We build machines for countertop workshops, and they keep asking for one that takes over the slow bench work on stone: drilling tap holes, cutting out sink openings and grinding the edges, all under water. I'd like a CNC gantry machine with its own operator's console. We'd sell about 60 a year at a middle price, to shops with one fitter and no service contract, so wearing parts should be things any dealer stocks.

The tool must reach 2,700 x 1,200 mm over the slab and 300 mm in height, with rapids of 20 m/min in the plane and 4 m/min vertically. We need 8,000 rpm, tools up to 10 kg and wheels up to 120 mm. Customers already own BT40 holders with G1/2 threads and feed water through the tool. Changing tools by hand is fine, but neither tool nor head may drop if air or power fails. Slabs weigh up to 600 kg and come in over the front from a trolley, so the deck can't be higher than 650 mm. Cut-outs should be true to ±0.5 mm. Front to back the machine itself has 2.5 m, console and loose supply hoses apart, and the lot must stay under 3,000 kg for a hired forklift. On site there's 380 V three-phase at 32 A, water at 3 bar and air at 6 bar. Stone slurry gets everywhere, so plan for it. People must be able to stop the machine from the console and from either end of the gantry, and the wheel mustn't coast.

We have the usual machine builder's shop: turning, milling and grinding, sheet and plate work, welding, painting and electrical assembly. Foundries, moulders, heat treaters, platers and the drive and bearing dealers are all within a day's delivery.

The designer's answer:

**What moves, in 2.5 m of depth**

The first choice is whether the slab or the gantry travels. A table only as deep as its 1.2 m reach sweeps 2.4 m, before any tank, cover or buffer, and it carries 600 kg with it. So the slab lies still and a bridge runs over it on two end walls. The bed is then 2,050 mm deep. With the front panel down and the rear pipework counted, the machine takes about 2.2 m.

For 60 a year I weld the bed from 8 mm S235 plate and hollow section. A cast bed needs a pattern almost 4 m long, and at some 15 mm of wall it would weigh some 2,600 kg against my estimated 1,550 kg. With 1,000 kg of bridge, head and console that breaks the 3,000 kg limit. The price of welding is distortion. Bed and beam are therefore stress-relieved whole, and the seats of rails and racks are milled afterwards. That needs a furnace and a planer mill of their length. Is your mill that long, or must the work go out?

The deck is eight crossbars, 40 x 80 x 4 tube, with rubber strips on top at 568 mm. If a 600 kg slab bears on only two bars, each takes 3 kN. Over a 1 m span that is 750 N m at most, and the section left beside the pin holes has 11,400 mm³: 66 MPa. A splash panel is needed in front, but fixed it would make people lift each slab 270 mm higher, so it hinges down. Torque hinges brake its fall.

**A beam that doesn't twist**

Saddle and head weigh about 300 kg and hang some 0.3 m in front of the beam's middle. The rails of the bridge are 3,650 mm apart. I take a box 250 deep and 300 high with 10 mm walls: a folded channel closed by a back plate. Its I is 1.42 x 10⁸ mm⁴, so 3 kN at midspan sags it 0.10 mm. The 900 N m of twist moves the tool tip 0.04 mm at its lowest. The same channel left open has a torsion constant of 2.6 x 10⁵ mm⁴ against 1.8 x 10⁸, and the tip would swing about 25 mm. The box is worth its welds.

The beam is dowelled to the left carriage only. The right foot has slots, because the two walls will never stand exactly as far apart as the feet.

**Drives**

A 32 mm ball screw with 3 m between its bearings runs safely to roughly 470 rpm. Even with a 32 mm lead that is 15 m/min, too slow. X and Y get helical racks. A 30-tooth module 2 pinion moves 200 mm a turn, and behind a 10:1 reducer 20 m/min needs only 1,000 rpm from a 1,500 rpm servo. Each gives 5.4 N m x 10 x 0.9 / 31.8 mm = 1,530 N, and 3,900 N at peak.

Y has such a drive at each end. With one alone, the far end, which carries up to 530 kg when the head is there, would lag. At 1 m/s² that is 530 N on a 3.65 m arm, or 6 kN on guide blocks only 314 mm apart. With two drives, stopping from full speed in 0.1 s asks 1.8 kN of the busier one. Slotted motor plates and jack screws set the mesh.

Z is short and hangs, so a 32 x 5 ball screw suits it. The servo gives 6,100 N; head and tool weigh 2,060 N, which leaves 4 kN in hand when it lifts. At 4 m/min it turns 800 rpm. The screw would run back under the weight, so this servo has a spring-applied brake. All axes use the same size 25 rails and blocks.

**Spindle and tool clamp**

A built-in motor spindle is compact, but one wet bearing sends the whole unit away, and these customers have no spare. I choose a 7.5 kW motor beside a belt-driven spindle with two 7012 bearings at the nose and a 6010 above. The pulleys, 130 and 94 mm, step 6,000 rpm up to 8,230. They turn 24 N m into 17.5, about 16.6 after belt loss: 280 N at the rim of a 120 mm wheel, up to 4,000 rpm.

Air could hold the holder directly, but then a burst hose drops a spinning tool. Disc springs pull it in with 8.6 kN instead, and air only releases it. Released, they push back with 12 kN. One 100 mm piston gives 3.9 kN at 5 bar, so I use a four-stage cylinder: 29,300 mm² x 0.5 N/mm² = 14.6 kN. Its fork stands 3 mm clear while the spindle turns. Water enters by a rotary union and runs down the hollow draw tube to the tool.

**Keeping slurry out and leads in order**

Bellows cover the Y and X ways. A tray, two aprons and a flat bellows shut off the Z ways. The tank floor falls to a 500 mm trough, which falls 0.5° to a DN50 drain with a strainer that lifts out. The walls above have stainless liners. A labyrinth and a slinger guard the spindle nose. One pump oils all guide blocks, the ball nut and the racks.

Three cable chains follow the three axes from a junction box on the left wall. Power and signals cross the floor to the console in separate conduits.

**Making and servicing it**

Nearly all pieces are laser-cut, folded, sawn or machined from stock, since 60 a year pays for no moulds. Covers are 1.5 mm sheet, powder-coated. What locates the Z axis is screwed to the slide, lined up, then drilled and reamed with it for dowels, so those pieces stay a marked set.

The bed is levelled first, then come the rails, the carriages and the beam. The Z unit is built on a bench and bolted to the X blocks; spindle, motor and belt follow, then chains, bellows and covers. The valves sit in a floor that stays behind when the head cover comes off, so the hoses needn't be undone. Bearings, belt and seals are catalogue parts.

**Check against the brief**

- Reach 2,700 x 1,200 x 300 mm: met. The spindle stands 90 mm right of the head's middle, so the field lies off-centre, from 1,260 left to 1,440 right. With a tool 97 mm long the tip goes 3 mm below the slab; longer tools give up height, and for the deepest cuts the coolant hoses must be turned up to clear the slab.
- Rapids 20 and 4 m/min: met on motor speed.
- 8,000 rpm: met. A motor pulley of 125 mm would miss it by about 20 rpm on the diameters, and by some 80 on the belt's pitch line. With 130 mm and a 6PK780 belt, 6,000 x 133 / 97 on the pitch line is 8,230 rpm, which leaves almost 3% for slip.
- Tools of 10 kg and 120 mm, BT40, G1/2, water through: met, with 8.6 kN of spring pull on some 100 N of tool, once the customers' holders have the bored 40P pull stud.
- Nothing drops: springs hold the tool. To hold the head the brake needs 2,060 N x 5 mm / 2π = 1.6 N m at the screw; its rating must be confirmed by the dealer before release. Brake to be tested under load.
- 600 kg slab: met, 66 MPa in the worst bar against a yield of 235; even three times as much at the edge of a pin hole stays below that.
- Deck under 650 mm: met, 568 mm.
- ±0.5 mm: to be tested. The beam uses 0.14 mm and the racks' backlash, as drawn, 0.3 mm, which leaves 0.06 mm for reducers, guides and tool. The mesh must be set closer with the jack screws, and the reducers' play added to the sum, before release.
- Depth 2.5 m: met, 2.2 m.
- 3,000 kg: met by estimate, 2,580 kg. Weigh the first one.
- 32 A: not shown yet. Inverter 17, four drives 11.2, fan and 24 V supply under 1, together about 29 A. But those are motor-side ratings, and rectifiers can draw more from the mains: add up the makers' input currents, and fit line chokes if they pass 32 A. The short peaks when all axes accelerate are to be tested.
- Water at 3 bar: flow at the tool to be tested. Air at 6 bar: met, 17.6 kN against the springs' 12. At 5 bar only 2.6 kN is left before friction, so release at that pressure is to be tested.
- Stops: buttons on console, pendant and both bridge ends. The drives brake first, and torque is taken off after 3 s. I expect the spindle to stop in about 1.5 s, to be tested.
- Wearing parts from any dealer: met for bearings, belt and seals, missed for the bellows, which are made to length, and for the tool gripper, which few dealers stock. A spare set of both goes with the machine. Could you stock further sets for these shops? Whether dealers keep the rotary union and the disc springs is still to be asked.
- Slurry: sealing to be tested. With the rear left open, spray would escape there, so a fixed panel stands from the rear plate up to the level of the front's. It is cut out round the vacuum manifold, and a bead of silicone seals it there and under its laps; the beam clears it by 100 mm.
- Middle price: not costed. Bought parts and shop hours must be priced before release.

One more weak spot is the console, which is narrow for its height. With castors under its own corners I estimate that 180 N at its top would tip it, too little against the 250 N usual for such cabinets. So they stand 150 mm further out on each side, on two 60 x 10 bars welded under the floor, whose ends pass below the door. That takes 300 mm more floor. At some 160 kg and 1.58 m of height it adds 150 N, so about 330 N. The console is still to be moved by its desk and not leant on at the top.

design.py (build123d, millimetres) builds the pieces and their assembly, and ends with product, the parts list, where each made piece names the folder of its shop programs. Part 1 of 6:

FILE: design.py
"""Moving-bridge CNC stone drilling and grinding machine, with its operator's console."""

import math
from collections import defaultdict
from contextlib import contextmanager
from functools import cache

from build123d import *


UP, DOWN, RIGHT, LEFT, BACK, FRONT = (0, 0, 1), (0, 0, -1), (1, 0, 0), (-1, 0, 0), (0, 1, 0), (0, -1, 0)
SIDES = (-1, 1)


def row(middle, pitch, count):
    """Evenly spaced places about a middle."""
    return [middle + pitch * (k - (count - 1) / 2) for k in range(count)]


def ring(diameter, count, first=0):
    """Places on a bolt circle."""
    turns = [math.radians(first + 360 * k / count) for k in range(count)]
    return [(diameter / 2 * math.cos(a), diameter / 2 * math.sin(a)) for a in turns]


def corners(a, b):
    return [(i * a, j * b) for i in SIDES for j in SIDES]


# Screws, by their thread
PITCH = {3: 0.5, 4: 0.7, 5: 0.8, 6: 1, 8: 1.25, 10: 1.5, 12: 1.75, 16: 2}
CLEAR = {3: 3.4, 4: 4.5, 5: 5.5, 6: 6.6, 8: 9, 10: 11, 12: 13.5, 16: 17.5}
HEAD = {3: 5.5, 4: 7, 5: 8.5, 6: 10, 8: 13, 10: 16, 12: 18, 16: 24}
COUNTERBORE = {5: 10, 6: 11, 8: 15, 10: 18}
LEAD_IN, BEARING_FIT = 0.5, 0.012
EDGE_BREAK = 0.3  # on all laser-cut metal, by brush or flap disc; not drawn
NIP = 0.3  # a pair of bearings stands so far out of its seat, and its cap clamps it
WASHERS = {6: (6.4, 12, 1.6), 8: (8.4, 16, 1.6), 10: (10.5, 20, 2), 16: (17, 30, 3)}
HUB_CLAMP = (15.5, 6)  # where the M5 screw of a slit hub bears
DOWEL_D, DOWEL_L = 8, 24  # locate what is screwed to the slide
SKIN = 1.5  # covers, splash panel and console

HEAD_X = -15
X_TRAVEL, Y_RANGE, Z_RANGE = 2700, (-530, 670), (-200, 100)
X_RANGE = (-X_TRAVEL / 2 - HEAD_X, X_TRAVEL / 2 - HEAD_X)

# Bed
BED_X, BED_D, PLATE = 1955, 2050, 8
WALL_W, WALL_Z, WALL_TOP_T = 200, 860, 25
WALL_X, TANK_X, WALL_L = BED_X - WALL_W / 2, BED_X - WALL_W, BED_D - 2 * PLATE
OVERHANG = 40  # of the wall tops, at the rear
FOOT_Z, FOOT_T, FOOT_W, FOOT_D = 14, 16, 244, 230
LEG_Z, LEG_XS = FOOT_Z + FOOT_T, (-WALL_X, -675, 675, WALL_X)
LEVEL_Y, PAD_D, PAD_H, PAD_FLOOR, PAD_CUP = 97, 36, 10, 6, 17
GIRDER_Z, GIRDER_W, GIRDER_H, LIP_Z = 200, 150, 250, 540
GIRDER_YS = (PLATE + GIRDER_W / 2, BED_D - PLATE - GIRDER_W / 2)
WALL_H = WALL_Z - WALL_TOP_T - GIRDER_Z
RIB_YS = row(BED_D / 2, 505, 3)
TANK_D, TANK_Z, TANK_T, TANK_R, TANK_FALL, TROUGH_W = WALL_L - 2 * GIRDER_W, 325, 3, 100, 45, 500
TANK_SLOPE, DRAIN_AT, DRAIN_HOLE = 0.5, (1680, -160), 52  # the floor falls by so many degrees to the drain, at its right end
MEMBER, DRAIN_D, DRAIN_WALL, DRAIN_L = 100, 60.3, 4, 150  # cross members and DN50 drain
G2_D, G2_PITCH, G2_L, ELBOW_DROP, ELBOW_TAIL = 59.6, 2.309, 24, 40, 100  # G2 pipe thread and its elbow

# Table
BAR_W, BAR_H, BAR_WALL, TAPPED_WALL, TABLE_Z, STRIP_T = 40, 80, 4, 6, 562, 6
BAR_YS = (PLATE + BAR_W / 2, BED_D - PLATE - BAR_W / 2)
CROSSBAR_XS, CROSSBAR_L = row(0, 453, 8), WALL_L - 2 * BAR_W
BEARER_W, BEARER_H, BEARER_POST_H, POST_XS, POST_H = 60, 80, 130, row(0, 906, 3), TABLE_Z - BAR_H - GIRDER_Z - GIRDER_H
SLAB_STOP_D, SLAB_STOP_H, SLAB_STOP_FLOOR, WIDE_WASHER = 28, 14, 5.4, (6.4, 18, 1.6)
STOP_PIN_YS, STOP_PIN_D, STOP_PIN_HOLE, STOP_PIN_H = (864, 1314), 16, 16.5, 20  # two rows of sockets within the spindle's reach
STRIP_W, STRIP_L = 30, CROSSBAR_L - 28
VACUUM, VACUUM_L, VACUUM_PORTS, VACUUM_Y = 50, 400, row(0, 88, 4), BAR_YS[1] + 15
LINER_L, LINER_Z, LINER_H = 1930, 490, 368
LINER_SLOT = 3  # between centres, under the screws' heads
LINER_SCREWS = [(y, z) for y in row(0, 620, 4) for z in (LINER_Z + 20, WALL_Z - WALL_TOP_T - 20)]

# Splash panel
PANEL_Z, PANEL_H, PANEL_LAP, PANEL_FLANGE, PANEL_R = 543, 292, 7, 12, 6
PANEL_RAIL, PANEL_RAIL_Z = (20, 40, 1.2), 705
REAR_PANEL_Z, REAR_PANEL_LAP = 420, 20
REAR_PANEL_SCREWS = [(x, 435) for x in row(0, 500, 7)] + [(s * (TANK_X + 10), z) for s in SIDES for z in (500, 660, 800)]
DRIP_T, DRIP_ZS, DRIP_REACH = 1, (605, 582, 565), 56  # the drip lip's top, fold and edge
HINGE_XS = (-1670, -1265, -650, -130, 415, 985, 1670)
HINGE_Y, HINGE_Z, HINGE_W, HINGE_LEAF = -6, 541.5, 40, 20
HINGE_SCREWS = [(x, -13) for x in (-11, 11)]
BOLT_X, BOLT_Z, BOLT_Y, BOLT_THROW, KEEPER_X, KEEPER_SCREW = 1705, 772, -7.5, 18, 1774, 15

# Size 25 profile rail and flanged block
RAIL_W, RAIL_H, RAIL_PITCH, RAIL_SCREW_Z = 23, 22, 60, 13
GUIDE_H, BLOCK_W, BLOCK_L, BLOCK_BOLTS = 36, 70, 84, corners(22.5, 28.5)

# Helical rack and pinion, module 2, and their drive
RACK, RACK_PITCH_LINE, RACK_HOLE, RACK_HOLE_PITCH, RACK_SCREW_Z = 24, 22, 9, 125, 17
MODULE, TEETH, HELIX, TURN_TRAVEL, BACKLASH, REDUCTION = 2, 30, 19.53, 200, 0.3, 10
PINION_R, PINION_DROP, PINION_HUB, OUTPUT_D = TURN_TRAVEL / math.tau, 70, 54, 32
END_WASHER_D, END_WASHER_T, SHAFT_SHORT = 40, 6, 0.5
CUP_T, CUP_IN, CUP_OUT, CUP_W, CUP_H, CUP_SCREWS = 2, -21, 45, 140, 47, [(83, s * 45) for s in SIDES]  # about a Y pinion
MOTOR_PLATE_T, MOTOR_PLATE_L, MOTOR_PLATE_W, MOTOR_PLATE_BOLTS, MESH_SLOT, DRIVE_HOLE = 11, 140, 180, corners(45, 77), 6, 130
REDUCER_H, REDUCER_PILOT, REDUCER_BOLTS, REDUCER_CLAMP_Z = 130, 80, ring(100, 4, 45), 109
SERVO, SERVO_PILOT, SERVO_BOLTS, SERVO_SHAFT, SERVO_SHAFT_L = 130, 110, ring(145, 4, 45), 22, 55  # 130 mm servo flange
SERVO_L, BRAKE_SERVO_L, SERVO_PLUG, SERVO_PLUG_YS, SERVO_PLUG_DOWN = 145, 200, 85, (19, -19), 60
JACK_W, JACK_T, JACK_H, JACK_BOLT, JACK_Z, JACK_GAP = 50, 16, 16, 16, 8, 8
JACK_AT = MOTOR_PLATE_L / 2 + JACK_GAP + JACK_T / 2
STOP_W, STOP_T, STOP_H, STOP_BOLT, BUFFER_Z, BUFFER_D, BUFFER_L, OVERRUN = 48, 20, 40, 15, 29, 20, 20, 10
BEAM_STOP_H, BEAM_BUFFER_Z = 30, 18  # low enough for the pleats
CAM_L, CAM_W, CAM_H, CAM_SCREW, SENSOR_L, SENSOR_GAP, LIMIT_LEAD = 40, 20, 20, 10, 80, 2, 25

# Y ways and bridge
SEAT_DEPTH, Y_RAIL_X, Y_RACK_X, Y_SENSOR_X, Y_STOP_X = 4, -30, 92, 45, 15  # from the wall's middle, outward
SEAT_Z = WALL_Z - SEAT_DEPTH
BEAM_Y, BEAM_D, BEAM_H, BEAM_L, BEAM_T = 1137, 250, 300, 3760, 10
Y_MID, Y_RAIL_L, Y_RACK_L = BEAM_Y + sum(Y_RANGE) / 2, 1660, 1400
CARRIAGE_L, CARRIAGE_T, CARRIAGE_IN, CARRIAGE_OUT, TAB_X, TAB_W = 400, 24, -120, 130, 230, 200
CARRIAGE_Z, Y_BLOCK_YS, Y_SENSOR_Y = SEAT_Z + GUIDE_H, (-157, 157), 180
Y_BLOCK_BOLTS = [(Y_RAIL_X + v, y + u) for y in Y_BLOCK_YS for u, v in BLOCK_BOLTS]
FOOT_IN, FOOT_OUT, BEAM_FOOT_L, BEAM_FOOT_T, SPAN_SLOT = -102, 25, 390, 25, 4
BEAM_Z = CARRIAGE_Z + CARRIAGE_T + BEAM_FOOT_T
BEAM_BOLTS = [(x, s * 157) for x in (-83, Y_RAIL_X) for s in SIDES]
BEAM_DOWELS = [(11, s * 157) for s in SIDES]
Y_PINION_X = Y_RACK_X + PINION_R
FLANGE_T, FLANGE_SCREW_XS, Y_FRAME_SCREWS = 3, (-80, 80), [(s * 120, 66) for s in SIDES]
CAP_W, CAP_H, CAP_OUT, CAP_FOOT, CAP_SCREW_Y, CAP_SCREW_XS, CAP_SCREW_Z = 260, 78, 15, 45, 20, (-60, 60), 60
PINCH_L, PINCH_T, PINCH_LOW, PINCH_HEEL, PINCH_TOP = 140, 6, -16, -5.5, 4  # about the cap's screw
Y_BELLOWS_W, Y_BELLOWS_TOP, Y_BELLOWS_HEM, Y_PLEAT, Y_FOLDS, FRAME_T = 260, 75, 8, 20, (52, 40), 5
Y_STOP_YS = [BEAM_Y + end + s * (CARRIAGE_L / 2 + FLANGE_T + OVERRUN + BUFFER_L + STOP_T / 2) for s, end in zip(SIDES, Y_RANGE)]
Y_CAM_YS = [BEAM_Y + end + s * (Y_SENSOR_Y + LIMIT_LEAD) for s, end in zip(SIDES, Y_RANGE)]
DIAPHRAGM_XS, CONDUIT_D, COLLAR_L = row(0, (BEAM_L - 40) / 5, 6), 110, 10
CONDUIT_L = 2 * (DIAPHRAGM_XS[-1] + COLLAR_L) + PLATE
END_X, END_W, END_D, END_Z, END_H = 1752, 358, 406, 892, 434
POST_D, POST_L, POST_STUD = 17, 83.5, 11
END_POSTS, BRIDGE_HUB_X, HUB_SCREW = [(1820, s * 75) for s in SIDES], -1820, 48
END_BUTTON_Z = 1250  # a stop button on each end cover's outer face

# X ways and saddle; x from the head's middle, heights from the floor
HEAD_Z, BEAM_FRONT, BEAM_TOP = 950, BEAM_Y - BEAM_D / 2, BEAM_Z + BEAM_H
SEAT_W, SEAT_T, RACK_SEAT_W, RACK_SEAT_T, X_RAIL_L, X_RACK_L = 40, 8.5, 30, 8.5, 3280, 3000
SEAT_STOCK, WELD_STOCK = 12, 5  # bar of the seats, and what the beam's feet have to spare: more than a weldment of this length bows
SEAT_PITCH, RACK_SEAT_PITCH, SEAT_GAP = 11 * RAIL_PITCH, 8 * RACK_HOLE_PITCH, 2  # the seats are welded on in short lengths
X_RAIL_ZS, X_BLOCK_XS, SEAT_XS, RACK_SEAT_XS = row(BEAM_Z + BEAM_H / 2, 200, 2), (-240, 240), row(0, SEAT_PITCH, 5), row(0, RACK_SEAT_PITCH, 3)
X_RACK_Y, X_PINION_X, X_SENSORS = 1107, -130, [(s * 255, 1200) for s in SIDES]
X_PINION_Y = X_RACK_Y + PINION_R
SADDLE_W, SADDLE_H, SADDLE_T, CHEEK_T = 568, 430, 31, 6
SADDLE_BACK = BEAM_FRONT - SEAT_T - GUIDE_H
SADDLE_Y = SADDLE_BACK - SADDLE_T
TOP_T, TOP_D, TOP_SCREW_XS = 19, 343, (-205, -45, 45, 205)
LEAD_HOLE, LEAD_HOLE_Y, SKIRT_Z, SKIRT_SCREW_X = 18, 992, 1232, 240
TOP_Z = BEAM_TOP + RACK_SEAT_T + 1 + PINION_DROP - MOTOR_PLATE_T - TOP_T
CHEEK_SCREWS = [(SADDLE_Y + SADDLE_T / 2, z) for z in (1070, 1270)] + [(y, TOP_Z + TOP_T / 2) for y in (1040, 1250)]
X_BELLOWS_FRONT, X_BELLOWS_BACK, X_BELLOWS_TOP, X_BELLOWS_HEM, X_BELLOWS_SKIRT = 934, 1310, 1321, 948, 1230
X_PLEAT, X_CORNER, X_FOLDS, EAR_H = 45, 30, 44, 12
X_CLOTH = 0.3  # a fold opens to 82, and shuts to 1.7 on its stiffener and the four plies of its corners
EAR_SCREWS = [(y, X_BELLOWS_TOP + EAR_H / 2) for y in (985, 1105, 1225)] + [(X_BELLOWS_FRONT + X_PLEAT / 2, X_BELLOWS_HEM - EAR_H / 2)]
STIFFENER_T, SHOE_W, SHOE_YS, SHOE_Z = 0.5, 30, (1050, 1237), 1143  # each fold's stiffener rides on the beam's top and front
X_STOP_X = X_TRAVEL / 2 + SADDLE_W / 2 + CHEEK_T + OVERRUN + BUFFER_L + STOP_T / 2
X_CAM_X = X_TRAVEL / 2 + X_SENSORS[1][0] + LIMIT_LEAD
OILER_AT, OILER_SCREW, SADDLE_HUB_AT, X_ARM_X = (125, 1210), 62, (200, 1060), 60

# Central lubrication
OIL_PITCH, DISTRIBUTOR_T, DISTRIBUTOR_H = 12, 16, 28
DISTRIBUTORS = {"Saddle distributor": (10, (0, 1030)), "Carriage distributor": (3, (85, -135))}  # metered outlets and place
CARRIAGE_OIL_HOLE, SADDLE_OIL_HOLE, RACK_OIL_X = (88, -104), (100, 402), -17

# Z slide and ball screw
SLIDE_W, SLIDE_H, SLIDE_T, RISER_W, RISER_T, RISER_SHOULDER = 410, 630, 19, 40, 35, 4
SCREW_Y = SADDLE_Y - GUIDE_H
SLIDE_BACK = SCREW_Y - RISER_T
SLIDE_Y = SLIDE_BACK - SLIDE_T
Z_RAIL_XS, Z_BLOCK_HS, RISER_BOLT_HS, RISER_DOWEL_HS = (-150, 150), (185, 385), row(285, 120, 5), (105, 465)
Z_SENSOR_X, Z_SENSOR_H = 85, 160
Z_CAMS = [(s * Z_SENSOR_X, Z_SENSOR_H - end - s * LIMIT_LEAD) for s, end in zip(SIDES, Z_RANGE)]
SCREW_D, SCREW_LEAD, SUPPORT_D = 32, 5, 68
THRUST_BEARING, THRUST_SHOULDER, TAIL_BEARING, TAIL_SHOULDER = (25, 52, 15), 45, (20, 47, 14), 41  # 7205 and 6204
NUT_H, NUT_BLOCK_W, NUT_BLOCK_H, NUT_D, NUT_FLANGE_T = 265, 100, 50, 50, 12
NUT_BOLTS, NUT_BLOCK_BOLTS = ring(65, 2) + ring(65, 4, 45), [(s * 41, h) for s in SIDES for h in (12, 38)]
TAIL_H, TAIL_W, TAIL_T, TAIL_BOLT, TAIL_FLOAT = 118, 100, 25, 37, 1.5
THRUST_H, THRUST_W, THRUST_T, THRUST_BOLTS = 550, 170, 45, [(s * 54, h) for s in SIDES for h in (11, 34)]
THRUST_CAP_T, THRUST_CAP_SCREWS, PILLARS, PILLAR_D, PILLAR_L = 8, corners(35, 22), corners(73, 20), 16, 98
SPIGOT_D, SPIGOT_L = 12, 3  # at both ends of a pillar
THRUST_DOWELS, TAIL_DOWELS = [(s * 38, 11) for s in SIDES], [(s * 20, TAIL_T / 2) for s in SIDES]
Z_PLATE_H, Z_PLATE_BACK, HOOD_SCREW_X = THRUST_H + THRUST_T + PILLAR_L, 68, 73
COUPLING_H, COUPLING_L, COUPLING_CLAMP_ZS = 618, 60, (11, 49)
RING_BUFFER_T, HEAD_POST_HS = 10, (140, 610)
POCKET_W, POCKET_H, POCKET_D, POCKET_R = SLIDE_W, 145, 21, 10  # in the saddle's face, for the Z bellows
Z_BELLOWS_W, Z_PLEAT, Z_FOLDS, Z_BAR_H, Z_BELLOWS_XS = POCKET_W - 4, 20, 12, 10, (-120, 120)
HEAD_TRAY_T, HEAD_TRAY_XS, FLOOR_SCREWS = 8, row(0, 170, 3), [(-180, 760), (-30, 760), (185, 805), (-180, 905), (180, 905)]
APRON_H, APRON_W, APRON_GAP, APRON_SCREW = 2 * HEAD_POST_HS[0], 77, 2, 110

# Spindle; its own heights run from the nose face
SPINDLE_X, SPINDLE_Y, NOSE_Z = 90, 742, 862
GAUGE_D, TAPER_L, TAPER, TENON_W, TENON_H, TENON_R = 44.45, 65.4, 7 / 24, 15.9, 8, 24.5  # BT40 taper and drive tenons
NOSE_D, FRONT_SEAT_D, SLEEVE_BORE, REAR_SEAT_D, PULLEY_SEAT_D, NUT_THREAD_D, SHAFT_BORE = 70, 60, 52, 50, 48, 45, 19
FRONT_BEARING, REAR_BEARING = (60, 95, 18), (50, 80, 16)  # 7012 and 6010
FRONT_AT, REAR_AT, PULLEY_TOP, SHAFT_L = 63, 318, 400, 420
HOUSING_D, HOUSING_BORE, HOUSING_TOP, CAP_SCREWS = 130, 74, 338, ring(113, 6)
NOSE_CAP_D, NOSE_CAP_T, TOP_CAP_T = 200, 28, 10
SLINGER_D, SLINGER_LOW, SLINGER_TOP, SLINGER_SCREW_Z = 84, -20, 40, 14
TOMMY_D, TOMMY_DEPTH = 8.5, 8  # holes for a pin spanner, which holds the spindle
BELT_AT, BELT_RIBS, RIB_PITCH, RIB_DEPTH, RIB_ANGLE = 378, 6, 3.56, 3.4, 40  # PK ribbed belt
SPINDLE_PULLEY_D, MOTOR_PULLEY_D, PULLEY_RIM = 94, 130, 32
KEY_W, KEY_H, KEY_L, KEY_SUNK = 10, 8, 36, 5
PULLEY_HUB, PULLEY_WASHER_D, PULLEY_WASHER_T, BALANCE_D, BALANCE_R = 68, 54, 10, 5, 47
CLAMP_W, CLAMP_T, CLAMP_HS, CLAMP_GAP, CLAMP_BOLT, CLAMP_FOOT_BOLT, CLAMP_WALL = 200, 64, (45, 200), 1, 84, 19, 16
CLAMP_DOWEL = 30
MOTOR_X, MOTOR, MOTOR_L, MOTOR_PILOT, MOTOR_BOLTS, MOTOR_SHAFT, MOTOR_SHAFT_L = -123, 180, 430, 114.3, ring(200, 4, 45), 38, 80
MOTOR_KEY_Z, MOTOR_SHOULDER, MOTOR_GLAND_X = -40, -6, 136
MOTOR_GLANDS = {"spindle power": (-60, 325), "spindle fan": (-42, 355), "spindle encoder": (-25, 325)}
SHELF_H, SHELF_T, SHELF_W, SHELF_BACK_T, SHELF_BACK_H, GUSSET_T = 325, 15, 190, 12, 150, 8
SHELF_BOLTS, BELT_SLOT, SHELF_FIXINGS = [(s * 58, h) for h in (-125, -70) for s in SIDES], 16, corners(35, 78)
BELT_JACK_AT = (MOTOR_X + SHELF_W / 2 + JACK_GAP + JACK_T / 2, 268)
GUARD_XS, GUARD_D, GUARD_HS, GUARD_TAB = (-230, 166), 203, (240, 330), 30
GUARD_SCREWS, LID_SCREWS = [(GUARD_XS[1] + 18, h) for h in (255, 315)], [(x, 346) for x in (10, 130)]
FITTING_L, FITTING_STUD = 22, 8
MANIFOLD_AT, MANIFOLD_L, MANIFOLD_T, MANIFOLD_PORTS, MANIFOLD_SCREWS = (170, 475), 110, 26, row(0, 18, 5), [(19, s * 38) for s in SIDES]

# Tool clamp, in the spindle's heights: disc springs draw the holder in by its pull stud, and an air cylinder lets it go
STUD_NECK, STUD_HEAD, STUD_CATCH, STUD_TOP, STUD_ANGLE, STUD_SEAL_Z = 14, 19, TAPER_L + 23, TAPER_L + 29, 15, TAPER_L + 26  # pull stud JIS B 6339 40P
WATER_BORE, QUILL_D, GRIPPER_BORE, GRIPPER_DEPTH, RECESS_BORE, RECESS_ZS = 6, 8, 28, 147, 34, (74, 82)
CLAW_LOW, CLAW_PIVOT, CLAW_OPEN, CLAW_WAYS, GRIPPER_TOP = 82.5, (6.6, 120), 4.3, range(0, 360, 90), 145
DRAW_D, DRAW_BORE, DRAW_THREAD_D, DRAW_THREAD, FINE, RELIEF_W, KEY_DEPTH = 16, 8, 14, 16, 1.5, 2.5, 8
DRAW_NUT_THREAD = 22  # the nut starts on it while the springs are still free
DISC, DISC_NEST, DISC_PACKS, SPRING_BORE, SPRING_AT, SPRING_L = (16.3, 31.5, 1.5), 4, 36, 32.5, 161.5, 233.5  # free 248.4; 8.6 kN as fitted, 12 kN released
DRAW_NUT_AT, DRAW_GUIDE, DRAW_NUT_D, DRAW_NUT_L, DRAW_FLANGE_T, DRAW_NUT_PINS = SPRING_AT + SPRING_L, 33, 66, 47, 13, ring(41, 2, 90)
UNCLAMP, EJECT, PUSHER_GAP = 6, 1, 3  # the claws are open after 6; the last of the stroke takes up the head's give and knocks the holder out
STROKE = PUSHER_GAP + UNCLAMP + EJECT
UNION_AT, UNION_D, UNION_L, UNION_THREAD_D, UNION_PILOT, UNION_PILOT_L, UNION_STUD = DRAW_NUT_AT + DRAW_NUT_L, 44, 70, 16, 18, 5, 16
INLET_D, INLET_Z, INLET_L, LEAK_Z, LEAK_L, LEAK_Y, LEAK_HOLE = 10, 61, 76, 26, 40, 630, 11
FORK_T, FORK_H, FORK_BRIDGE = 25, 90, 16
BRACKET_T, BRACKET_W, BRACKET_HS, BRACKET_TOP = 25, 128, (360, 505), 540
BRACKET_BOLTS, STAY_SCREW = [(s * 44, h) for s in SIDES for h in (374, 408)], 18
CYLINDER, CYLINDER_BORE, CYLINDER_L, CYLINDER_BOLTS, ROD_D = 115, 100, 150, corners(44.5, 44.5), 30  # ISO 21287 face, size 100
AIR_PORT, CYLINDER_PLUG = (30, -78, 138), (-40, -78, 138)

# Head cover
COVER_W, COVER_D, COVER_H, COVER_Y, COVER_Z, COVER_CORNER, COVER_BROW = 580, 340, 940, 590, 940, 80, 250
HEAD_BUTTON = (820, 1707)
VALVES = [(-150, 690), (-30, 655), (165, 635), (238, 765)]
VALVE_L, VALVE_STEM, HEAD_FLOOR_T, VALVE_FITTING_L = 44, 18, 2, 28
HOSES = {
    "Left hose": [(0, 0, 0), (-8, 0, -22), (-45, 0, -38), (-78, -12, -48), (-62, -34, -52), (-10, -36, -42), (32, -34, -44)],
    "Middle hose": [(0, 0, 0), (0, 0, -28), (6, 5, -52), (28, 20, -72)],
    "Front hose": [(0, 0, 0), (-10, -4, -16), (-55, -20, -10), (-120, -24, -20), (-175, -22, -42), (-200, -18, -62)],
    "Right hose": [(0, 0, 0), (12, -2, -16), (42, -14, -12), (50, -34, -30), (20, -44, -56), (-14, -40, -71)],
}
BEAD_D, BEAD_PITCH, NOZZLE_L, HOSE_BORE, HOSE_STUD = 20, 16, 36, 6, 8

# Cable chains
CHAIN_H, CHAIN_PITCH, CHAIN_WALL, CHAIN_SCREWS = 50, 62, 1.5, (15, 45)
CHAIN_W, CHAIN_R, Z_CHAIN_W, Z_CHAIN_R = 110, 130, 86, 140
TRAY_W, TRAY_T, TRAY_R, TRAY_BACK, TRAY_LIP, TRAY_SCREW_Z, CHAIN_OFF = 160, 3, 9, 80, 35, 62, 88
Y_TRAY, Y_CHAIN_END, Y_LOOP, X_TRAY, X_TRAY_Z, X_LOOP = (130, 1450), 1200, 800, (-1740, 1560), 950, 760
Y_TRAY_SCREWS, X_TRAY_SCREWS = row(sum(Y_TRAY) / 2, 400, 4), row(sum(X_TRAY) / 2, 530, 7)
TRAY_SLOT = 4  # between centres
Y_CHAIN_TOP, X_CHAIN_TOP = GIRDER_Z + TRAY_T + 2 * CHAIN_R, X_TRAY_Z + TRAY_T + 2 * CHAIN_R
ARM_T, ARM_R, ARM_W, ARM_SCREW, ARM_FOOT, ARM_INSET = 8, 10, 90, 30, 90, 10
X_ARM_Y = SADDLE_BACK + TOP_D + SKIN
Z_CHAIN_X, Z_CHAIN_Y, Z_CHAIN_TOP, Z_CHAIN_FOOT, Z_CHAIN_TAIL = 50, 780, 2177, 1860, 1700
MAST_T, MAST_TOP, MAST_STEP, MAST_SCREW, MAST_HS, MAST_FOOT, HEAD_HUB_Z = ARM_T, 1920, 1600, 25, (530, 612), 38, 1740
BOX_AT, BOX_L, BOX_H, BOX_D = (1710, 295), 300, 190, 150  # junction box
BOX_SCREWS, BOX_CONDUITS, HUB_PORTS = corners(BOX_L / 2 + 40, 45), (-40, 40), row(0, 13, 6)
BOX_SOCKETS = [(v, w) for v in row(0, 40, 4) for w in row(80, 32, 4)]
BED_EARTH = (1915, 372)  # behind the box and under the chain's moving run
BOX_EARTH = (-BOX_L / 2 - 14, BED_EARTH[1] - BOX_AT[1], 40)
WATER_Z, WATER_SCREWS = 540, [(s * 60, 40) for s in SIDES]
AIR_Z, AIR_SCREWS = 745, [(s * 40, 0) for s in SIDES]

# Console; its own origin is the middle of its front lower edge
CONSOLE_AT, CONSOLE_W, CONSOLE_D, CONSOLE_H = (-2590, -190, 110), 550, 860, 1470
CONSOLE_FLOOR_T, CONSOLE_ROOF_T, DOOR_FRAME_T = 10, 3, 3
CASTORS, EYES = corners(390, 395), corners(225, 380)
CASTOR_ARM_L, CASTOR_ARM_W, CASTOR_ARM_T = 840, 60, 10  # thin enough for the castors' nuts to pass below the door
WINDOW_W, WINDOW_H, WINDOW_Z, RECESS_D, VESA = 460, 366, 1230, 55, corners(50, 50)  # VESA 100
SCREEN_W, SCREEN_H, SCREEN_T, SCREEN_Z, BEZEL, GLASS_LAP, SCREEN_PLUG = 412, 330, 24, 1216, 30, 5, -110
BUTTON_XS, BUTTON_Z, BUTTON_D = row(0, 62, 5), 940, 22
VENT_XS, VENT_ZS, VENT_W, VENT_SLOT, VENT_PITCH, VENT_ROWS = row(0, 222, 2), (130, 333), 148, 4.5, 10, 15
DESK_W, DESK_D, DESK_H, DESK_X, DESK_Z = 680, 180, 55, 60, 832
DESK_SLOT_W, DESK_SLOT_H, DESK_SLOT_AT = 90, 22, (280, 34)  # a hand hole in its front
DESK_RIB_X, GROMMET_HOLE, SWITCH_Z, SWITCH_D = 272, 16, 700, 62
FLOOR_EARTH, DOOR_EARTH = (-150, 740), (740, 400)
PANEL_SOCKETS = [(235, 745), (60, 745)]
DOOR_GAP, DOOR_T, DOOR_EDGE, DOOR_HINGE_ZS, LOCK_Y = 0.5, 22, 45, (300, 1170), 75  # a lock stands opposite each hinge
DOOR_SEAL_W, DOOR_SEAL_H, TONGUE_RAMP, MAT_W, MAT_H, MAT_T = 12, 24, 6, 400, 380, 12
DOOR_W, DOOR_H, LOCK_REACH = CONSOLE_D - 18, CONSOLE_H - 30, DOOR_T + DOOR_GAP + DOOR_FRAME_T
DOOR_Y, DESK_LEAD, EARTH_AT, HINGE_PAD_T = CONSOLE_D + SKIN - DOOR_W / 2, (245, -50), (-40, -470), 5
GLAND_XS, GLAND_Z, FAN_Z, FAN_SCREWS = row(0, 110, 3), 110, 1290, corners(67, 67)
GLAND_THREADS, LINK_D, LINK_BORE = (40, 63, 63), 54, 47  # mains cable, power conduit and signal conduit
BACKPLATE_Y, BACKPLATE_Z, BACKPLATE_W, BACKPLATE_H, BACKPLATE_T = 445, 800, 720, 1200, 6
BATTEN_W, BATTEN_T, BATTEN_YS, BATTEN_SCREW_ZS = 25, 10, (-345, 345), row(0, 560, 3)
# Units on the backplate: middle (along, up), width, height, depth
DRIVE_SPOTS = [(u, 460) for u in row(-110, 100, 4)]
UNITS = {
    "Servo drive": (DRIVE_SPOTS, 70, 170, 180), "Braking resistor": ([(u, 465) for u in row(220, 100, 2)], 60, 229, 30),
    "Inverter": ([(-220, 110)], 160, 260, 190), "Motion controller": ([(0, 110)], 190, 140, 45),
    "Industrial PC": ([(220, 110)], 180, 220, 60), "Mains filter": ([(-220, -470)], 110, 160, 70),
}
HEAT_SINKS, FIN_PITCH, LUG_REACH, LUG_H = ("Servo drive", "Inverter"), 7, 12, 16
UNIT_TAB, DUCT_VS, DUCT_L, DUCT_W, DUCT_H, DUCT_SCREWS = 9, (300, -90, -330), 640, 60, 60, row(0, 280, 3)
DIN_AT, DIN_L, DIN_SCREWS = (-75, -210), 490, (-235, 235)  # 35 mm top-hat rail
MODULES = {"Breaker": ([-290], 54, 85, 70), "Contactor": ([-237, -189], 45, 80, 85), "Safety relay": ([-141], 45, 100, 110), "Power supply": ([-95], 40, 125, 113),
           "Terminal strip": ([-7], 130, 80, 45), "Drive breaker": ([88], 54, 85, 70), "Fan breaker": ([141], 45, 85, 70)}
BOARD_AT, BOARD_W, BOARD_H, BOARD_T, BOARD_HOLES, STANDOFF_L = (230, -210), 90, 70, 1.6, corners(40, 30), 10
BOARD_PLUG_V, SUPPLY_U, INPUT_U, RELAY_US = 27, -32, 8, row(8, 20, 3)


def facing(way, points):
    """A place at each point, with its z axis along way."""
    return [Plane(p, z_dir=way).location for p in points]


def block(x0, x1, y0, y1, z0, z1, mode=Mode.ADD):
    with Locations(((x0 + x1) / 2, (y0 + y1) / 2, (z0 + z1) / 2)):
        Box(abs(x1 - x0), abs(y1 - y0), abs(z1 - z0), mode=mode)


def boss(d, length, way, points):
    with Locations(*facing(way, points)):
        Cylinder(d / 2, length, align=(Align.CENTER, Align.CENTER, Align.MIN))


def sink(profile, way, points):
    """Holes of a turned profile (radius, depth), entered from way."""
    outline = [(0, 0, 0), *((r, 0, -depth) for r, depth in profile)]
    outline += [(0, 0, outline[-1][2])] * (outline[-1][0] > 0)
    with Locations(*facing(way, points)):
        add(Solid.revolve(Face(Wire.make_polygon(outline)), 360, Axis.Z), mode=Mode.SUBTRACT)


def drill(d, depth, way, points):
    sink([(d / 2, 0), (d / 2, depth)], way, points)


def bore(d, depth, way, points):
    """A seat with its lead-in."""
    sink([(d / 2 + LEAD_IN, 0), (d / 2, LEAD_IN), (d / 2, depth)], way, points)


def counterbore(m, depth, way, points):
    """For a cap screw, whose head lies 1 below the face."""
    sink([(COUNTERBORE[m] / 2, 0), (COUNTERBORE[m] / 2, m + 1), (CLEAR[m] / 2, m + 1), (CLEAR[m] / 2, depth)], way, points)


def tap(m, depth, way, points):
    """A blind thread, drilled three pitches deeper."""
    core, drilled = round(m - PITCH[m] + 0.001, 1) / 2, depth + 3 * PITCH[m]
    sink([(m / 2, 0), (m / 2, depth), (core, depth), (core, drilled), (0, drilled + core * math.tan(math.radians(20)))], way, points)


def dowel_hole(way, points):
    """Blind, for half of a dowel; reamed through the slide."""
    r, depth, spare = DOWEL_D / 2, DOWEL_L / 2 + 1, 0.5
    sink([(r, 0), (r, depth), (r - 0.1, depth), (r - 0.1, depth + spare), (0, depth + spare + (r - 0.1) * math.tan(math.radians(20)))], way, points)


def countersink(m, depth, way, points):
    """For an ISO 10642 screw."""
    mouth = 1.125 * m
    sink([(mouth, 0), (CLEAR[m] / 2, mouth - CLEAR[m] / 2), (CLEAR[m] / 2, depth)], way, points)


def outline(points):
    with BuildSketch() as sketch:
        Polygon(*points, align=None)
    return sketch.sketch


def turned(profile):
    """Revolves a profile (radius, z) about the z axis."""
    revolve(Plane.XZ * outline(profile), Axis.Z)


def flats(across, z0, z1):
    """Two flats for a spanner."""
    for s in SIDES:
        block(s * across / 2, s * across, -across, across, z0, z1, Mode.SUBTRACT)


def beside(points, gap):
    """The line that runs gap to the left of a line."""
    runs = [(Vector(b) - Vector(a)).normalized() for a, b in zip(points, points[1:])]
    lefts = [Vector(-run.Y, run.X) for run in runs]
    mitres = [(a + b) / (1 + a.dot(b)) for a, b in zip(lefts[:1] + lefts, lefts + lefts[-1:])]
    return [tuple(Vector(p) + m * gap)[:2] for p, m in zip(points, mitres)]


def folded(points, t, radius=None):
    """Section of a bent sheet: one face follows the points, and the metal lies to their left."""
    radius, other = radius or t, beside(points, t)
    with BuildSketch() as sketch:
        Polygon(*points, *other[::-1], align=None)
        for k in range(1, len(points) - 1):
            left = (Vector(points[k]) - Vector(points[k - 1])).cross(Vector(points[k + 1]) - Vector(points[k])).Z > 0
            for corner, r in ((points[k], radius + t * left), (other[k], radius + t * (not left))):
                fillet(sketch.vertices().sort_by_distance(corner)[0], r)
    return sketch.sketch


def pan(w, h, depth, t):
    """A sheet on z = 0 with its four edges folded up, notched at the corners."""
    for plane, across, along in ((Plane.XZ, w, h), (Plane.YZ, h, w)):
        section = folded([(-across / 2, depth), (-across / 2, 0), (across / 2, 0), (across / 2, depth)], t)
        extrude(plane * section, along / 2 - 3 * t, both=True)


def box_tube(w, h, wall):
    with BuildSketch() as sketch:
        RectangleRounded(w, h, 2 * wall)
        RectangleRounded(w - 2 * wall, h - 2 * wall, wall, mode=Mode.SUBTRACT)
    return sketch.sketch


def hexagon(across, z0, z1, mode=Mode.ADD):
    with BuildSketch() as sketch:
        RegularPolygon(across / 2, 6, major_radius=False)
    extrude(Plane.XY.offset(z0) * sketch.sketch, z1 - z0, dir=UP, mode=mode)


def slots(length, width, points, angle=0):
    """Slotted holes, length between their centres."""
    with BuildSketch() as sketch:
        with Locations(*points):
            SlotCenterToCenter(length, width, rotation=angle)
    return sketch.sketch


def rail_holes(length, middle=0):
    return row(middle, RAIL_PITCH, int((length - 20) // RAIL_PITCH) + 1)


def rack_holes(length, middle=0):
    return row(middle, RACK_HOLE_PITCH, int((length - 40) // RACK_HOLE_PITCH) + 1)


def oil_ports(name):
    """A distributor's outlets, between the two ports of its main line."""
    return row(0, OIL_PITCH, DISTRIBUTORS[name][0] + 2)


def distributor_screws(name):
    x, y = DISTRIBUTORS[name][1]
    return [(x + s * (oil_ports(name)[-1] + OIL_PITCH), y) for s in SIDES]


# ---------------------------------------------------------------- Bed: one weldment

def face_outline(top, ends):
    """Girder face, legs and wall ends in one plate."""
    legs = [(x + s * WALL_W / 2, z) for x in LEG_XS for s, z in ((-1, GIRDER_Z), (-1, LEG_Z), (1, LEG_Z), (1, GIRDER_Z))]
    return outline([*legs[1:-1], (BED_X, ends), (TANK_X, ends), (TANK_X, top), (-TANK_X, top), (-TANK_X, ends), (-BED_X, ends)])


def make_front_plate():
    with BuildPart() as plate:
        extrude(Plane.XZ * face_outline(LIP_Z, WALL_Z), PLATE, dir=BACK)
        drill(4, PLATE, FRONT, [(x + u, 0, HINGE_Z + v) for x in HINGE_XS for u, v in HINGE_SCREWS])
        drill(4, PLATE, FRONT, [(u * KEEPER_X, 0, BOLT_Z + v) for u, v in corners(1, KEEPER_SCREW)])
    return plate.part


def make_rear_plate():
    with BuildPart() as plate:
        extrude(Plane.XZ * face_outline(GIRDER_Z + GIRDER_H, WALL_Z - WALL_TOP_T), PLATE, dir=BACK)
        drill(6, PLATE, FRONT, [(u - WALL_X, 0, z + v) for z, holes in ((WATER_Z, WATER_SCREWS), (AIR_Z, AIR_SCREWS)) for u, v in holes])
        drill(5, PLATE, FRONT, [(x, 0, z) for x, z in REAR_PANEL_SCREWS])
    return plate.part


def make_foot_plate():
    with BuildPart() as plate:
        block(-FOOT_W / 2, FOOT_W / 2, -FOOT_D / 2, FOOT_D / 2, 0, FOOT_T)
        drill(16, FOOT_T, UP, [(0, s * LEVEL_Y, FOOT_T) for s in SIDES])
        drill(30, FOOT_T, UP, [(0, 0, FOOT_T)])  # vents the leg
    return plate.part


def make_levelling_pad():
    with BuildPart() as pad:
        r = PAD_D / 2
        turned([(0, 0), (r, 0), (r, PAD_H - 2), (r - 2, PAD_H), (PAD_CUP / 2, PAD_H), (PAD_CUP / 2, PAD_FLOOR), (0, PAD_FLOOR)])
    return pad.part


def make_leg():
    with BuildPart() as leg:
        extrude(box_tube(WALL_W, GIRDER_W, PLATE), GIRDER_Z - LEG_Z)
    return leg.part


def make_girder():
    with BuildPart() as girder:
        extrude(Plane.YZ * box_tube(GIRDER_W, GIRDER_H, PLATE), TANK_X, both=True)
    return girder.part


def make_cross_member():
    with BuildPart() as member:
        extrude(Plane.XZ * box_tube(MEMBER, MEMBER, 4), TANK_D / 2, both=True)
    return member.part


def wall_side(threads):
    """A side of an end wall, with tapped holes (size, y, z) at the bed's own y and z."""
    with BuildPart() as side:
        block(-PLATE / 2, PLATE / 2, -WALL_L / 2, WALL_L / 2, 0, WALL_H)
        for m, y, z in threads:
            drill(m, PLATE, RIGHT, [(PLATE / 2, y - BED_D / 2, z - GIRDER_Z)])
    return side.part


def make_inner_wall_side():
    return wall_side([(5, BED_D / 2 + y, z) for y, z in LINER_SCREWS])


def make_right_wall_side():
    return wall_side([])


def make_left_wall_side():
    return wall_side([(6, y, GIRDER_Z + TRAY_SCREW_Z) for y in Y_TRAY_SCREWS] + [(6, BOX_AT[0] + u, BOX_AT[1] + v) for u, v in BOX_SCREWS] + [(5, *BED_EARTH)])


def make_wall_floor():
    with BuildPart() as floor:
        block(PLATE - WALL_W / 2, WALL_W / 2 - PLATE, -WALL_L / 2, WALL_L / 2, 0, PLATE)
        drill(20, PLATE, UP, [(0, y, PLATE) for y in row(0, 505, 4)])  # vents
    return floor.part


def make_wall_rib():
    with BuildPart() as rib:
        block(PLATE - WALL_W / 2, WALL_W / 2 - PLATE, -PLATE / 2, PLATE / 2, 0, WALL_H - PLATE)
        extrude(Plane.XZ * slots(340, 90, [(0, WALL_H / 2)], 90), PLATE, both=True, mode=Mode.SUBTRACT)
    return rib.part


def make_right_wall_top():
    """Rail and rack lie against milled shoulders."""
    mid, seat = BED_D / 2, -SEAT_DEPTH
    with BuildPart() as top:
        block(-WALL_W / 2, WALL_W / 2, -WALL_L / 2, mid + OVERHANG, -WALL_TOP_T, 0)
        block(Y_RAIL_X - RAIL_W / 2, Y_RAIL_X + RAIL_W / 2 + 1, -BED_D, BED_D, seat, 0, Mode.SUBTRACT)
        block(Y_RACK_X - RACK_PITCH_LINE, WALL_W / 2, -BED_D, BED_D, seat, 0, Mode.SUBTRACT)
        tap(6, 14, UP, [(Y_RAIL_X, y - mid, seat) for y in rail_holes(Y_RAIL_L, Y_MID)])
        tap(6, 10, UP, [(Y_RACK_X - RACK_PITCH_LINE + RACK_HOLE, y - mid, seat) for y in rack_holes(Y_RACK_L, Y_MID)])
        drill(8, WALL_TOP_T, UP, [(Y_STOP_X + s * STOP_BOLT, y - mid, 0) for y in Y_STOP_YS for s in SIDES])
        tap(5, 13, UP, [(Y_SENSOR_X, y - mid + s * CAM_SCREW, 0) for y in Y_CAM_YS for s in SIDES])
        drill(6, WALL_TOP_T, UP, [(x, y, 0) for x in CAP_SCREW_XS for y in (CAP_SCREW_Y - mid, mid + OVERHANG - CAP_SCREW_Y)])
    return top.part


def make_left_wall_top():
    with BuildPart() as top:
        add(mirror(make_right_wall_top(), Plane.YZ, mode=Mode.PRIVATE))
    return top.part


def make_tank_floor():
    """Its trough is wide enough for a shovel on either side of the bearer."""
    with BuildPart() as floor:
        edge = TANK_D / 2
        extrude(Plane.YZ * folded([(-edge, TANK_FALL), (-TROUGH_W / 2, 0), (TROUGH_W / 2, 0), (edge, TANK_FALL)], TANK_T, TANK_R), TANK_X - 0.15, both=True)
        drill(DRAIN_HOLE, TANK_T, UP, [(*DRAIN_AT, TANK_T)])
    return floor.part


def make_drain():  # DN50 pipe with a G2 thread
    inner, r, thread_r = DRAIN_D / 2 - DRAIN_WALL, DRAIN_D / 2, G2_D / 2
    with BuildPart() as drain:
        turned([(inner, -DRAIN_L), (thread_r - 1.5, -DRAIN_L), (thread_r, 1.5 - DRAIN_L), (thread_r, G2_L + 6 - DRAIN_L), (r, G2_L + 6 - DRAIN_L), (r, 0), (inner, 0)])
    return drain.part


def make_front_bar():
    with BuildPart() as bar:
        extrude(Plane.YZ * box_tube(BAR_W, BAR_H, BAR_WALL), TANK_X, both=True)
    return bar.part


def make_rear_bar():
    with BuildPart() as bar:
        extrude(Plane.YZ * box_tube(BAR_W, BAR_H, TAPPED_WALL), TANK_X, both=True)
        drill(6, TAPPED_WALL, UP, [(x, 0, BAR_H / 2) for x in CROSSBAR_XS])
    return bar.part


def make_crossbar():
    with BuildPart() as bar:
        extrude(Plane.XZ * box_tube(BAR_W, BAR_H, BAR_WALL), CROSSBAR_L / 2, both=True)
        drill(STOP_PIN_HOLE, BAR_H, UP, [(0, y - BED_D / 2, BAR_H / 2) for y in STOP_PIN_YS])
    return bar.part


def make_bearer():
    with BuildPart() as bearer:
        extrude(Plane.YZ * box_tube(BEARER_W, BEARER_H, BAR_WALL), TANK_X, both=True)
    return bearer.part


def make_table_post():
    with BuildPart() as post:
        block(-20, 20, -10, 10, 0, POST_H)
    return post.part


def make_bearer_post():  # stands over a cross member and laps the bearer's side
    with BuildPart() as post:
        block(-20, 20, -10, 10, 0, BEARER_POST_H)
    return post.part


def make_table_strip():
    with BuildPart() as strip:
        block(-STRIP_W / 2, STRIP_W / 2, -STRIP_L / 2, STRIP_L / 2, 0, STRIP_T)
        drill(STOP_PIN_HOLE, STRIP_T, UP, [(0, y - BED_D / 2, STRIP_T) for y in STOP_PIN_YS])
    return strip.part


def make_slab_stop():
    with BuildPart() as stop:
        r = SLAB_STOP_D / 2
        turned([(0, 0), (r, 0), (r, SLAB_STOP_H - 2), (r - 2, SLAB_STOP_H), (0, SLAB_STOP_H)])
        drill(WIDE_WASHER[1] + 1, SLAB_STOP_H - SLAB_STOP_FLOOR, UP, [(0, 0, SLAB_STOP_H)])
        drill(CLEAR[6], SLAB_STOP_FLOOR, DOWN, [(0, 0, 0)])
    return stop.part


def make_stop_pin():
    """Drops through both walls of a crossbar, and is pulled out where the wheel must pass."""
    r, head, low = STOP_PIN_D / 2, SLAB_STOP_D / 2, -STRIP_T - BAR_H - 4
    with BuildPart() as pin:
        turned([(0, low), (r - 2, low), (r, low + 2), (r, 0), (head, 0), (head, STOP_PIN_H - 2), (head - 2, STOP_PIN_H), (0, STOP_PIN_H)])
    return pin.part


def make_vacuum_manifold():
    """Shares out a workshop's vacuum to suction cups; pump and cups are not part of the machine."""
    with BuildPart() as tube:
        extrude(Plane.YZ * box_tube(VACUUM, VACUUM, TAPPED_WALL), VACUUM_L / 2, both=True)
        drill(10, TAPPED_WALL, UP, [(x, 0, VACUUM / 2) for x in VACUUM_PORTS])
        drill(10, TAPPED_WALL, BACK, [(0, VACUUM / 2, 0)])  # to the pump
    return tube.part


def make_manifold_cap():
    with BuildPart() as cap:
        with BuildSketch(Plane.YZ):
            RectangleRounded(VACUUM - 4, VACUUM - 4, 6)
        extrude(amount=3)
    return cap.part


def make_liner():
    """The four middle screws place it; slots at its ends take up the error of the wall's length."""
    spots = [(y, z - LINER_Z) for y, z in LINER_SCREWS]
    with BuildPart() as liner:
        block(-SKIN / 2, SKIN / 2, -LINER_L / 2, LINER_L / 2, 0, LINER_H)
        drill(CLEAR[5], SKIN, RIGHT, [(SKIN / 2, y, z) for y, z in spots[2:-2]])
        extrude(Plane.YZ * slots(LINER_SLOT, CLEAR[5], spots[:2] + spots[-2:]), SKIN, both=True, mode=Mode.SUBTRACT)
    return liner.part


def make_splash_panel():
    """Its ends lap onto the walls; the folded edge passes between them."""
    with BuildPart() as panel:
        section = folded([(PANEL_FLANGE, PANEL_H), (-SKIN, PANEL_H), (-SKIN, 0)], SKIN, PANEL_R)
        extrude(Plane.YZ * section, TANK_X - 4, both=True)
        block(-TANK_X - PANEL_LAP, TANK_X + PANEL_LAP, -SKIN, 0, 0, PANEL_H - 2 * PANEL_R)
    return panel.part


def make_rear_panel():
    """Fixed: its foot and ends lap onto the rear plate, and the vacuum manifold passes through it."""
    height, low, half = PANEL_Z + PANEL_H - REAR_PANEL_Z, TABLE_Z - REAR_PANEL_Z, VACUUM_L / 2 + 4
    with BuildPart() as panel:
        section = folded([(SKIN, 0), (SKIN, height), (-PANEL_FLANGE, height)], SKIN, PANEL_R)
        extrude(Plane.YZ * section, TANK_X - 4, both=True)
        block(-TANK_X - REAR_PANEL_LAP, TANK_X + REAR_PANEL_LAP, 0, SKIN, 0, height - 2 * PANEL_R)
        block(-half, half, -1, SKIN + 1, low - 1, low + VACUUM + 1, Mode.SUBTRACT)
        drill(CLEAR[5], SKIN, BACK, [(x, SKIN, z - REAR_PANEL_Z) for x, z in REAR_PANEL_SCREWS])
    return panel.part


def make_panel_rail():
    with BuildPart() as rail:
        extrude(Plane.YZ * box_tube(*PANEL_RAIL), TANK_X - 10, both=True)
    return rail.part


def make_drip_lip():
    """Leads what runs down the panel over the front bar and into the tank."""
    top, fold, edge = DRIP_ZS
    with BuildPart() as lip:
        extrude(Plane.YZ * folded([(0, top), (0, fold), (DRIP_REACH, edge)], DRIP_T, 3), TANK_X - 4, both=True)
    return lip.part


def make_way_cap():
    """Closes the end of a Y way and holds its bellows."""
    with BuildPart() as cap:
        extrude(Plane.YZ * folded([(0, CAP_H), (0, 0), (CAP_FOOT, 0)], FLANGE_T), CAP_W / 2, both=True)
        drill(CLEAR[6], FLANGE_T, UP, [(x, CAP_OUT + CAP_SCREW_Y, FLANGE_T) for x in CAP_SCREW_XS])
        drill(CLEAR[4], FLANGE_T, FRONT, [(0, 0, CAP_SCREW_Z)])
    return cap.part

def make_bellows_clamp():
    """Lies in the first fold and pinches the bellows' frame to the way cap."""
    with BuildPart() as clamp:
        block(-PINCH_L / 2, PINCH_L / 2, 0, PINCH_T, PINCH_LOW, PINCH_TOP)
        block(-PINCH_L, PINCH_L, 0, SKIN, PINCH_HEEL, PINCH_TOP, Mode.SUBTRACT)
        drill(4, PINCH_T, FRONT, [(0, 0, 0)])
    return clamp.part


def stop_block(height, buffer_z):
    with BuildPart() as stop:
        block(-STOP_W / 2, STOP_W / 2, -STOP_T / 2, STOP_T / 2, 0, height)
        counterbore(8, height, UP, [(s * STOP_BOLT, 0, height) for s in SIDES])
        drill(6, STOP_T, BACK, [(0, STOP_T / 2, buffer_z)])
    return stop.part


def make_stop_block():
    return stop_block(STOP_H, BUFFER_Z)


def make_beam_stop():
    return stop_block(BEAM_STOP_H, BEAM_BUFFER_Z)


def make_limit_cam():
    with BuildPart() as cam:
        block(-CAM_W / 2, CAM_W / 2, -CAM_L / 2, CAM_L / 2, 0, CAM_H)
        counterbore(5, CAM_H, UP, [(0, s * CAM_SCREW, CAM_H) for s in SIDES])
    return cam.part


def tray(span, screws, chain_screws, slotted=()):
    """A cable tray along x; its back lies on y = 0."""
    middle = sum(span) / 2
    with BuildPart() as channel:
        extrude(Plane.YZ * folded([(0, TRAY_BACK), (0, 0), (TRAY_W, 0), (TRAY_W, TRAY_LIP)], TRAY_T, TRAY_R), span[1] - middle, both=True)
        drill(CLEAR[6], TRAY_T, FRONT, [(x - middle, 0, TRAY_SCREW_Z) for x in screws])
        if slotted:
            extrude(Plane.XZ * slots(TRAY_SLOT, CLEAR[6], [(x - middle, TRAY_SCREW_Z) for x in slotted]), TRAY_T, both=True, mode=Mode.SUBTRACT)
        drill(CLEAR[5], TRAY_T, DOWN, [(x - middle, CHAIN_OFF, 0) for x in chain_screws])
    return channel.part


def make_y_tray():
    return tray(Y_TRAY, Y_TRAY_SCREWS, [Y_CHAIN_END - u for u in CHAIN_SCREWS])


def make_x_tray():
    """The middle screw places it; the others lie in slots, which take up the error of the beam's length."""
    slotted = list(X_TRAY_SCREWS)
    middle = slotted.pop(len(slotted) // 2)
    return tray(X_TRAY, [middle], CHAIN_SCREWS, slotted)


# ---------------------------------------------------------------- Bridge

def make_carriage():
    """x runs outward from the middle of the wall."""
    half, top = CARRIAGE_L / 2, CARRIAGE_T
    with BuildPart() as plate:
        with BuildSketch() as sketch:
            Polygon((CARRIAGE_IN, -half), (CARRIAGE_OUT, -half), (CARRIAGE_OUT, -TAB_W / 2), (TAB_X, -TAB_W / 2), (TAB_X, TAB_W / 2),
                    (CARRIAGE_OUT, TAB_W / 2), (CARRIAGE_OUT, half), (CARRIAGE_IN, half), align=None)
            fillet([v for v in sketch.vertices() if v.X == CARRIAGE_OUT and abs(v.Y) < half], 12)
        extrude(amount=top)
        drill(DRIVE_HOLE, top, UP, [(Y_PINION_X, 0, top)])
        counterbore(8, top, UP, [(x, y, top) for x, y in Y_BLOCK_BOLTS])
        drill(16, top, UP, [(x, y, top) for x, y in BEAM_BOLTS])
        drill(10, top, UP, [(x, y, top) for x, y in BEAM_DOWELS])
        drill(12, top, UP, [(Y_SENSOR_X, s * Y_SENSOR_Y, top) for s in SIDES])
        drill(8, top, UP, [(Y_PINION_X + x, y, top) for x, y in MOTOR_PLATE_BOLTS])
        drill(LEAD_HOLE, top, UP, [(*CARRIAGE_OIL_HOLE, top)])
        tap(5, 12, UP, [(x, y, top) for x, y in distributor_screws("Carriage distributor")])
        tap(6, 12, UP, [(Y_PINION_X + JACK_AT, s * JACK_BOLT, top) for s in SIDES])
        tap(5, 10, DOWN, [(Y_PINION_X + x, y, 0) for x, y in CUP_SCREWS])
        for s, way in zip(SIDES, (FRONT, BACK)):
            tap(6, 11, way, [(x, s * half, top / 2) for x in FLANGE_SCREW_XS])
        tap(8, 14, BACK, [(CHAIN_OFF + WALL_W / 2 + s * ARM_SCREW, TAB_W / 2, top / 2) for s in SIDES])
        tap(8, 14, FRONT, [(CHAIN_OFF + WALL_W / 2 + s * ARM_SCREW, -TAB_W / 2, top / 2) for s in SIDES])
    return plate.part


def make_pinion_guard():
    """A cup under a Y pinion, open toward the wall."""
    half, relief = CUP_W / 2, 3 * CUP_T
    with BuildPart() as cup:
        extrude(Plane.XZ * folded([(CUP_SCREWS[0][0] + 12, 0), (CUP_OUT - CUP_T, 0), (CUP_OUT - CUP_T, CUP_T - CUP_H), (CUP_IN, CUP_T - CUP_H)], CUP_T), half - relief, both=True)
        extrude(Plane.YZ.offset(CUP_IN) * folded([(-half, -1), (-half, -CUP_H), (half, -CUP_H), (half, -1)], CUP_T), CUP_OUT - relief - CUP_IN, dir=RIGHT)
        drill(CLEAR[5], CUP_T, UP, [(x, y, 0) for x, y in CUP_SCREWS])
    return cup.part


def make_pinion_washer():
    """Clamps a pinion to its shaft's shoulder against the helix's thrust."""
    with BuildPart() as washer:
        boss(END_WASHER_D, END_WASHER_T, UP, [(0, 0, 0)])
        countersink(8, END_WASHER_T, UP, [(0, 0, END_WASHER_T)])
    return washer.part


def make_carriage_flange():
    """Holds a Y bellows and meets the buffer."""
    half, inner, low = Y_BELLOWS_W / 2, Y_BELLOWS_W / 2 - Y_PLEAT, BUFFER_Z - 5
    with BuildPart() as flange:
        with BuildSketch(Plane.XZ):
            Polygon((-half, Y_BELLOWS_HEM), (-inner, Y_BELLOWS_HEM), (-inner, low), (inner, low), (inner, Y_BELLOWS_HEM), (half, Y_BELLOWS_HEM),
                    (half, Y_BELLOWS_TOP), (-half, Y_BELLOWS_TOP), align=None)
        extrude(amount=FLANGE_T)
        drill(CLEAR[6], FLANGE_T, BACK, [(x, 0, CARRIAGE_Z - WALL_Z + CARRIAGE_T / 2) for x in FLANGE_SCREW_XS])
        drill(CLEAR[5], FLANGE_T, BACK, [(x, 0, z) for x, z in Y_FRAME_SCREWS])
    return flange.part


def make_beam_foot():
    """Only the left foot is dowelled: the right one's slots take up the span. A driver reaches the guide blocks' screws through it.."""
    with BuildPart() as foot:
        block(FOOT_IN, FOOT_OUT, -BEAM_FOOT_L / 2, BEAM_FOOT_L / 2, 0, BEAM_FOOT_T)
        extrude(slots(SPAN_SLOT, CLEAR[16], BEAM_BOLTS), BEAM_FOOT_T, mode=Mode.SUBTRACT)
        drill(COUNTERBORE[8], BEAM_FOOT_T, UP, [(x, y, BEAM_FOOT_T) for x, y in Y_BLOCK_BOLTS])
        drill(10, BEAM_FOOT_T, UP, [(x, y, BEAM_FOOT_T) for x, y in BEAM_DOWELS])
    return foot.part


def make_beam_channel():
    """Top, front and bottom of the box beam."""
    front, back = -BEAM_D / 2, BEAM_D / 2 - BEAM_T
    with BuildPart() as channel:
        extrude(Plane.YZ * folded([(back, BEAM_H), (front, BEAM_H), (front, 0), (back, 0)], BEAM_T, 12), BEAM_L / 2, both=True)
        drill(8, BEAM_T, FRONT, [(u * X_STOP_X, front, BEAM_H / 2 + v) for u, v in corners(1, STOP_BOLT)])
        drill(5, BEAM_T, UP, [(u * X_CAM_X + v, X_SENSORS[0][1] - BEAM_Y, BEAM_H) for u, v in corners(1, CAM_SCREW)])
        drill(8, BEAM_T, UP, [(s * x, y, BEAM_H) for s in SIDES for x, y in END_POSTS])
        drill(5, BEAM_T, UP, [(BRIDGE_HUB_X, s * HUB_SCREW, BEAM_H) for s in SIDES])
    return channel.part


def make_beam_back():
    with BuildPart() as back:
        block(-BEAM_L / 2, BEAM_L / 2, -BEAM_T, 0, 0, BEAM_H)
        drill(6, BEAM_T, BACK, [(x, 0, X_TRAY_Z - BEAM_Z + TRAY_SCREW_Z) for x in X_TRAY_SCREWS])
    return back.part


def make_diaphragm():
    """The conduit to the right Y drive passes through its middle."""
    front, back, half, clip = BEAM_T - BEAM_D / 2, BEAM_D / 2 - BEAM_T, BEAM_H / 2 - BEAM_T, 20
    with BuildPart() as plate:
        with BuildSketch(Plane.YZ):
            Polygon((front, clip - half), (front + clip, -half), (back, -half), (back, half), (front + clip, half), (front, half - clip), align=None)
            Circle(CONDUIT_D / 2 + 0.25, mode=Mode.SUBTRACT)
        extrude(amount=PLATE / 2, both=True)
    return plate.part


def make_rail_seat():
    half = (SEAT_PITCH - SEAT_GAP) / 2
    with BuildPart() as seat:
        block(-half, half, -SEAT_W / 2, SEAT_W / 2, 0, SEAT_T)
        drill(6, SEAT_T, UP, [(x, 0, SEAT_T) for x in rail_holes(2 * half)])
        drill(5, SEAT_T, UP, [(0, -RAIL_W / 2 - 2.5, SEAT_T)])  # the rail lies on a dowel in each seat
    return seat.part


def make_rack_seat():
    half = (RACK_SEAT_PITCH - SEAT_GAP) / 2
    with BuildPart() as seat:
        block(-half, half, -RACK_SEAT_W / 2, RACK_SEAT_W / 2, 0, RACK_SEAT_T)
        drill(6, RACK_SEAT_T, UP, [(x, 0, RACK_SEAT_T) for x in rack_holes(2 * half)])
    return seat.part
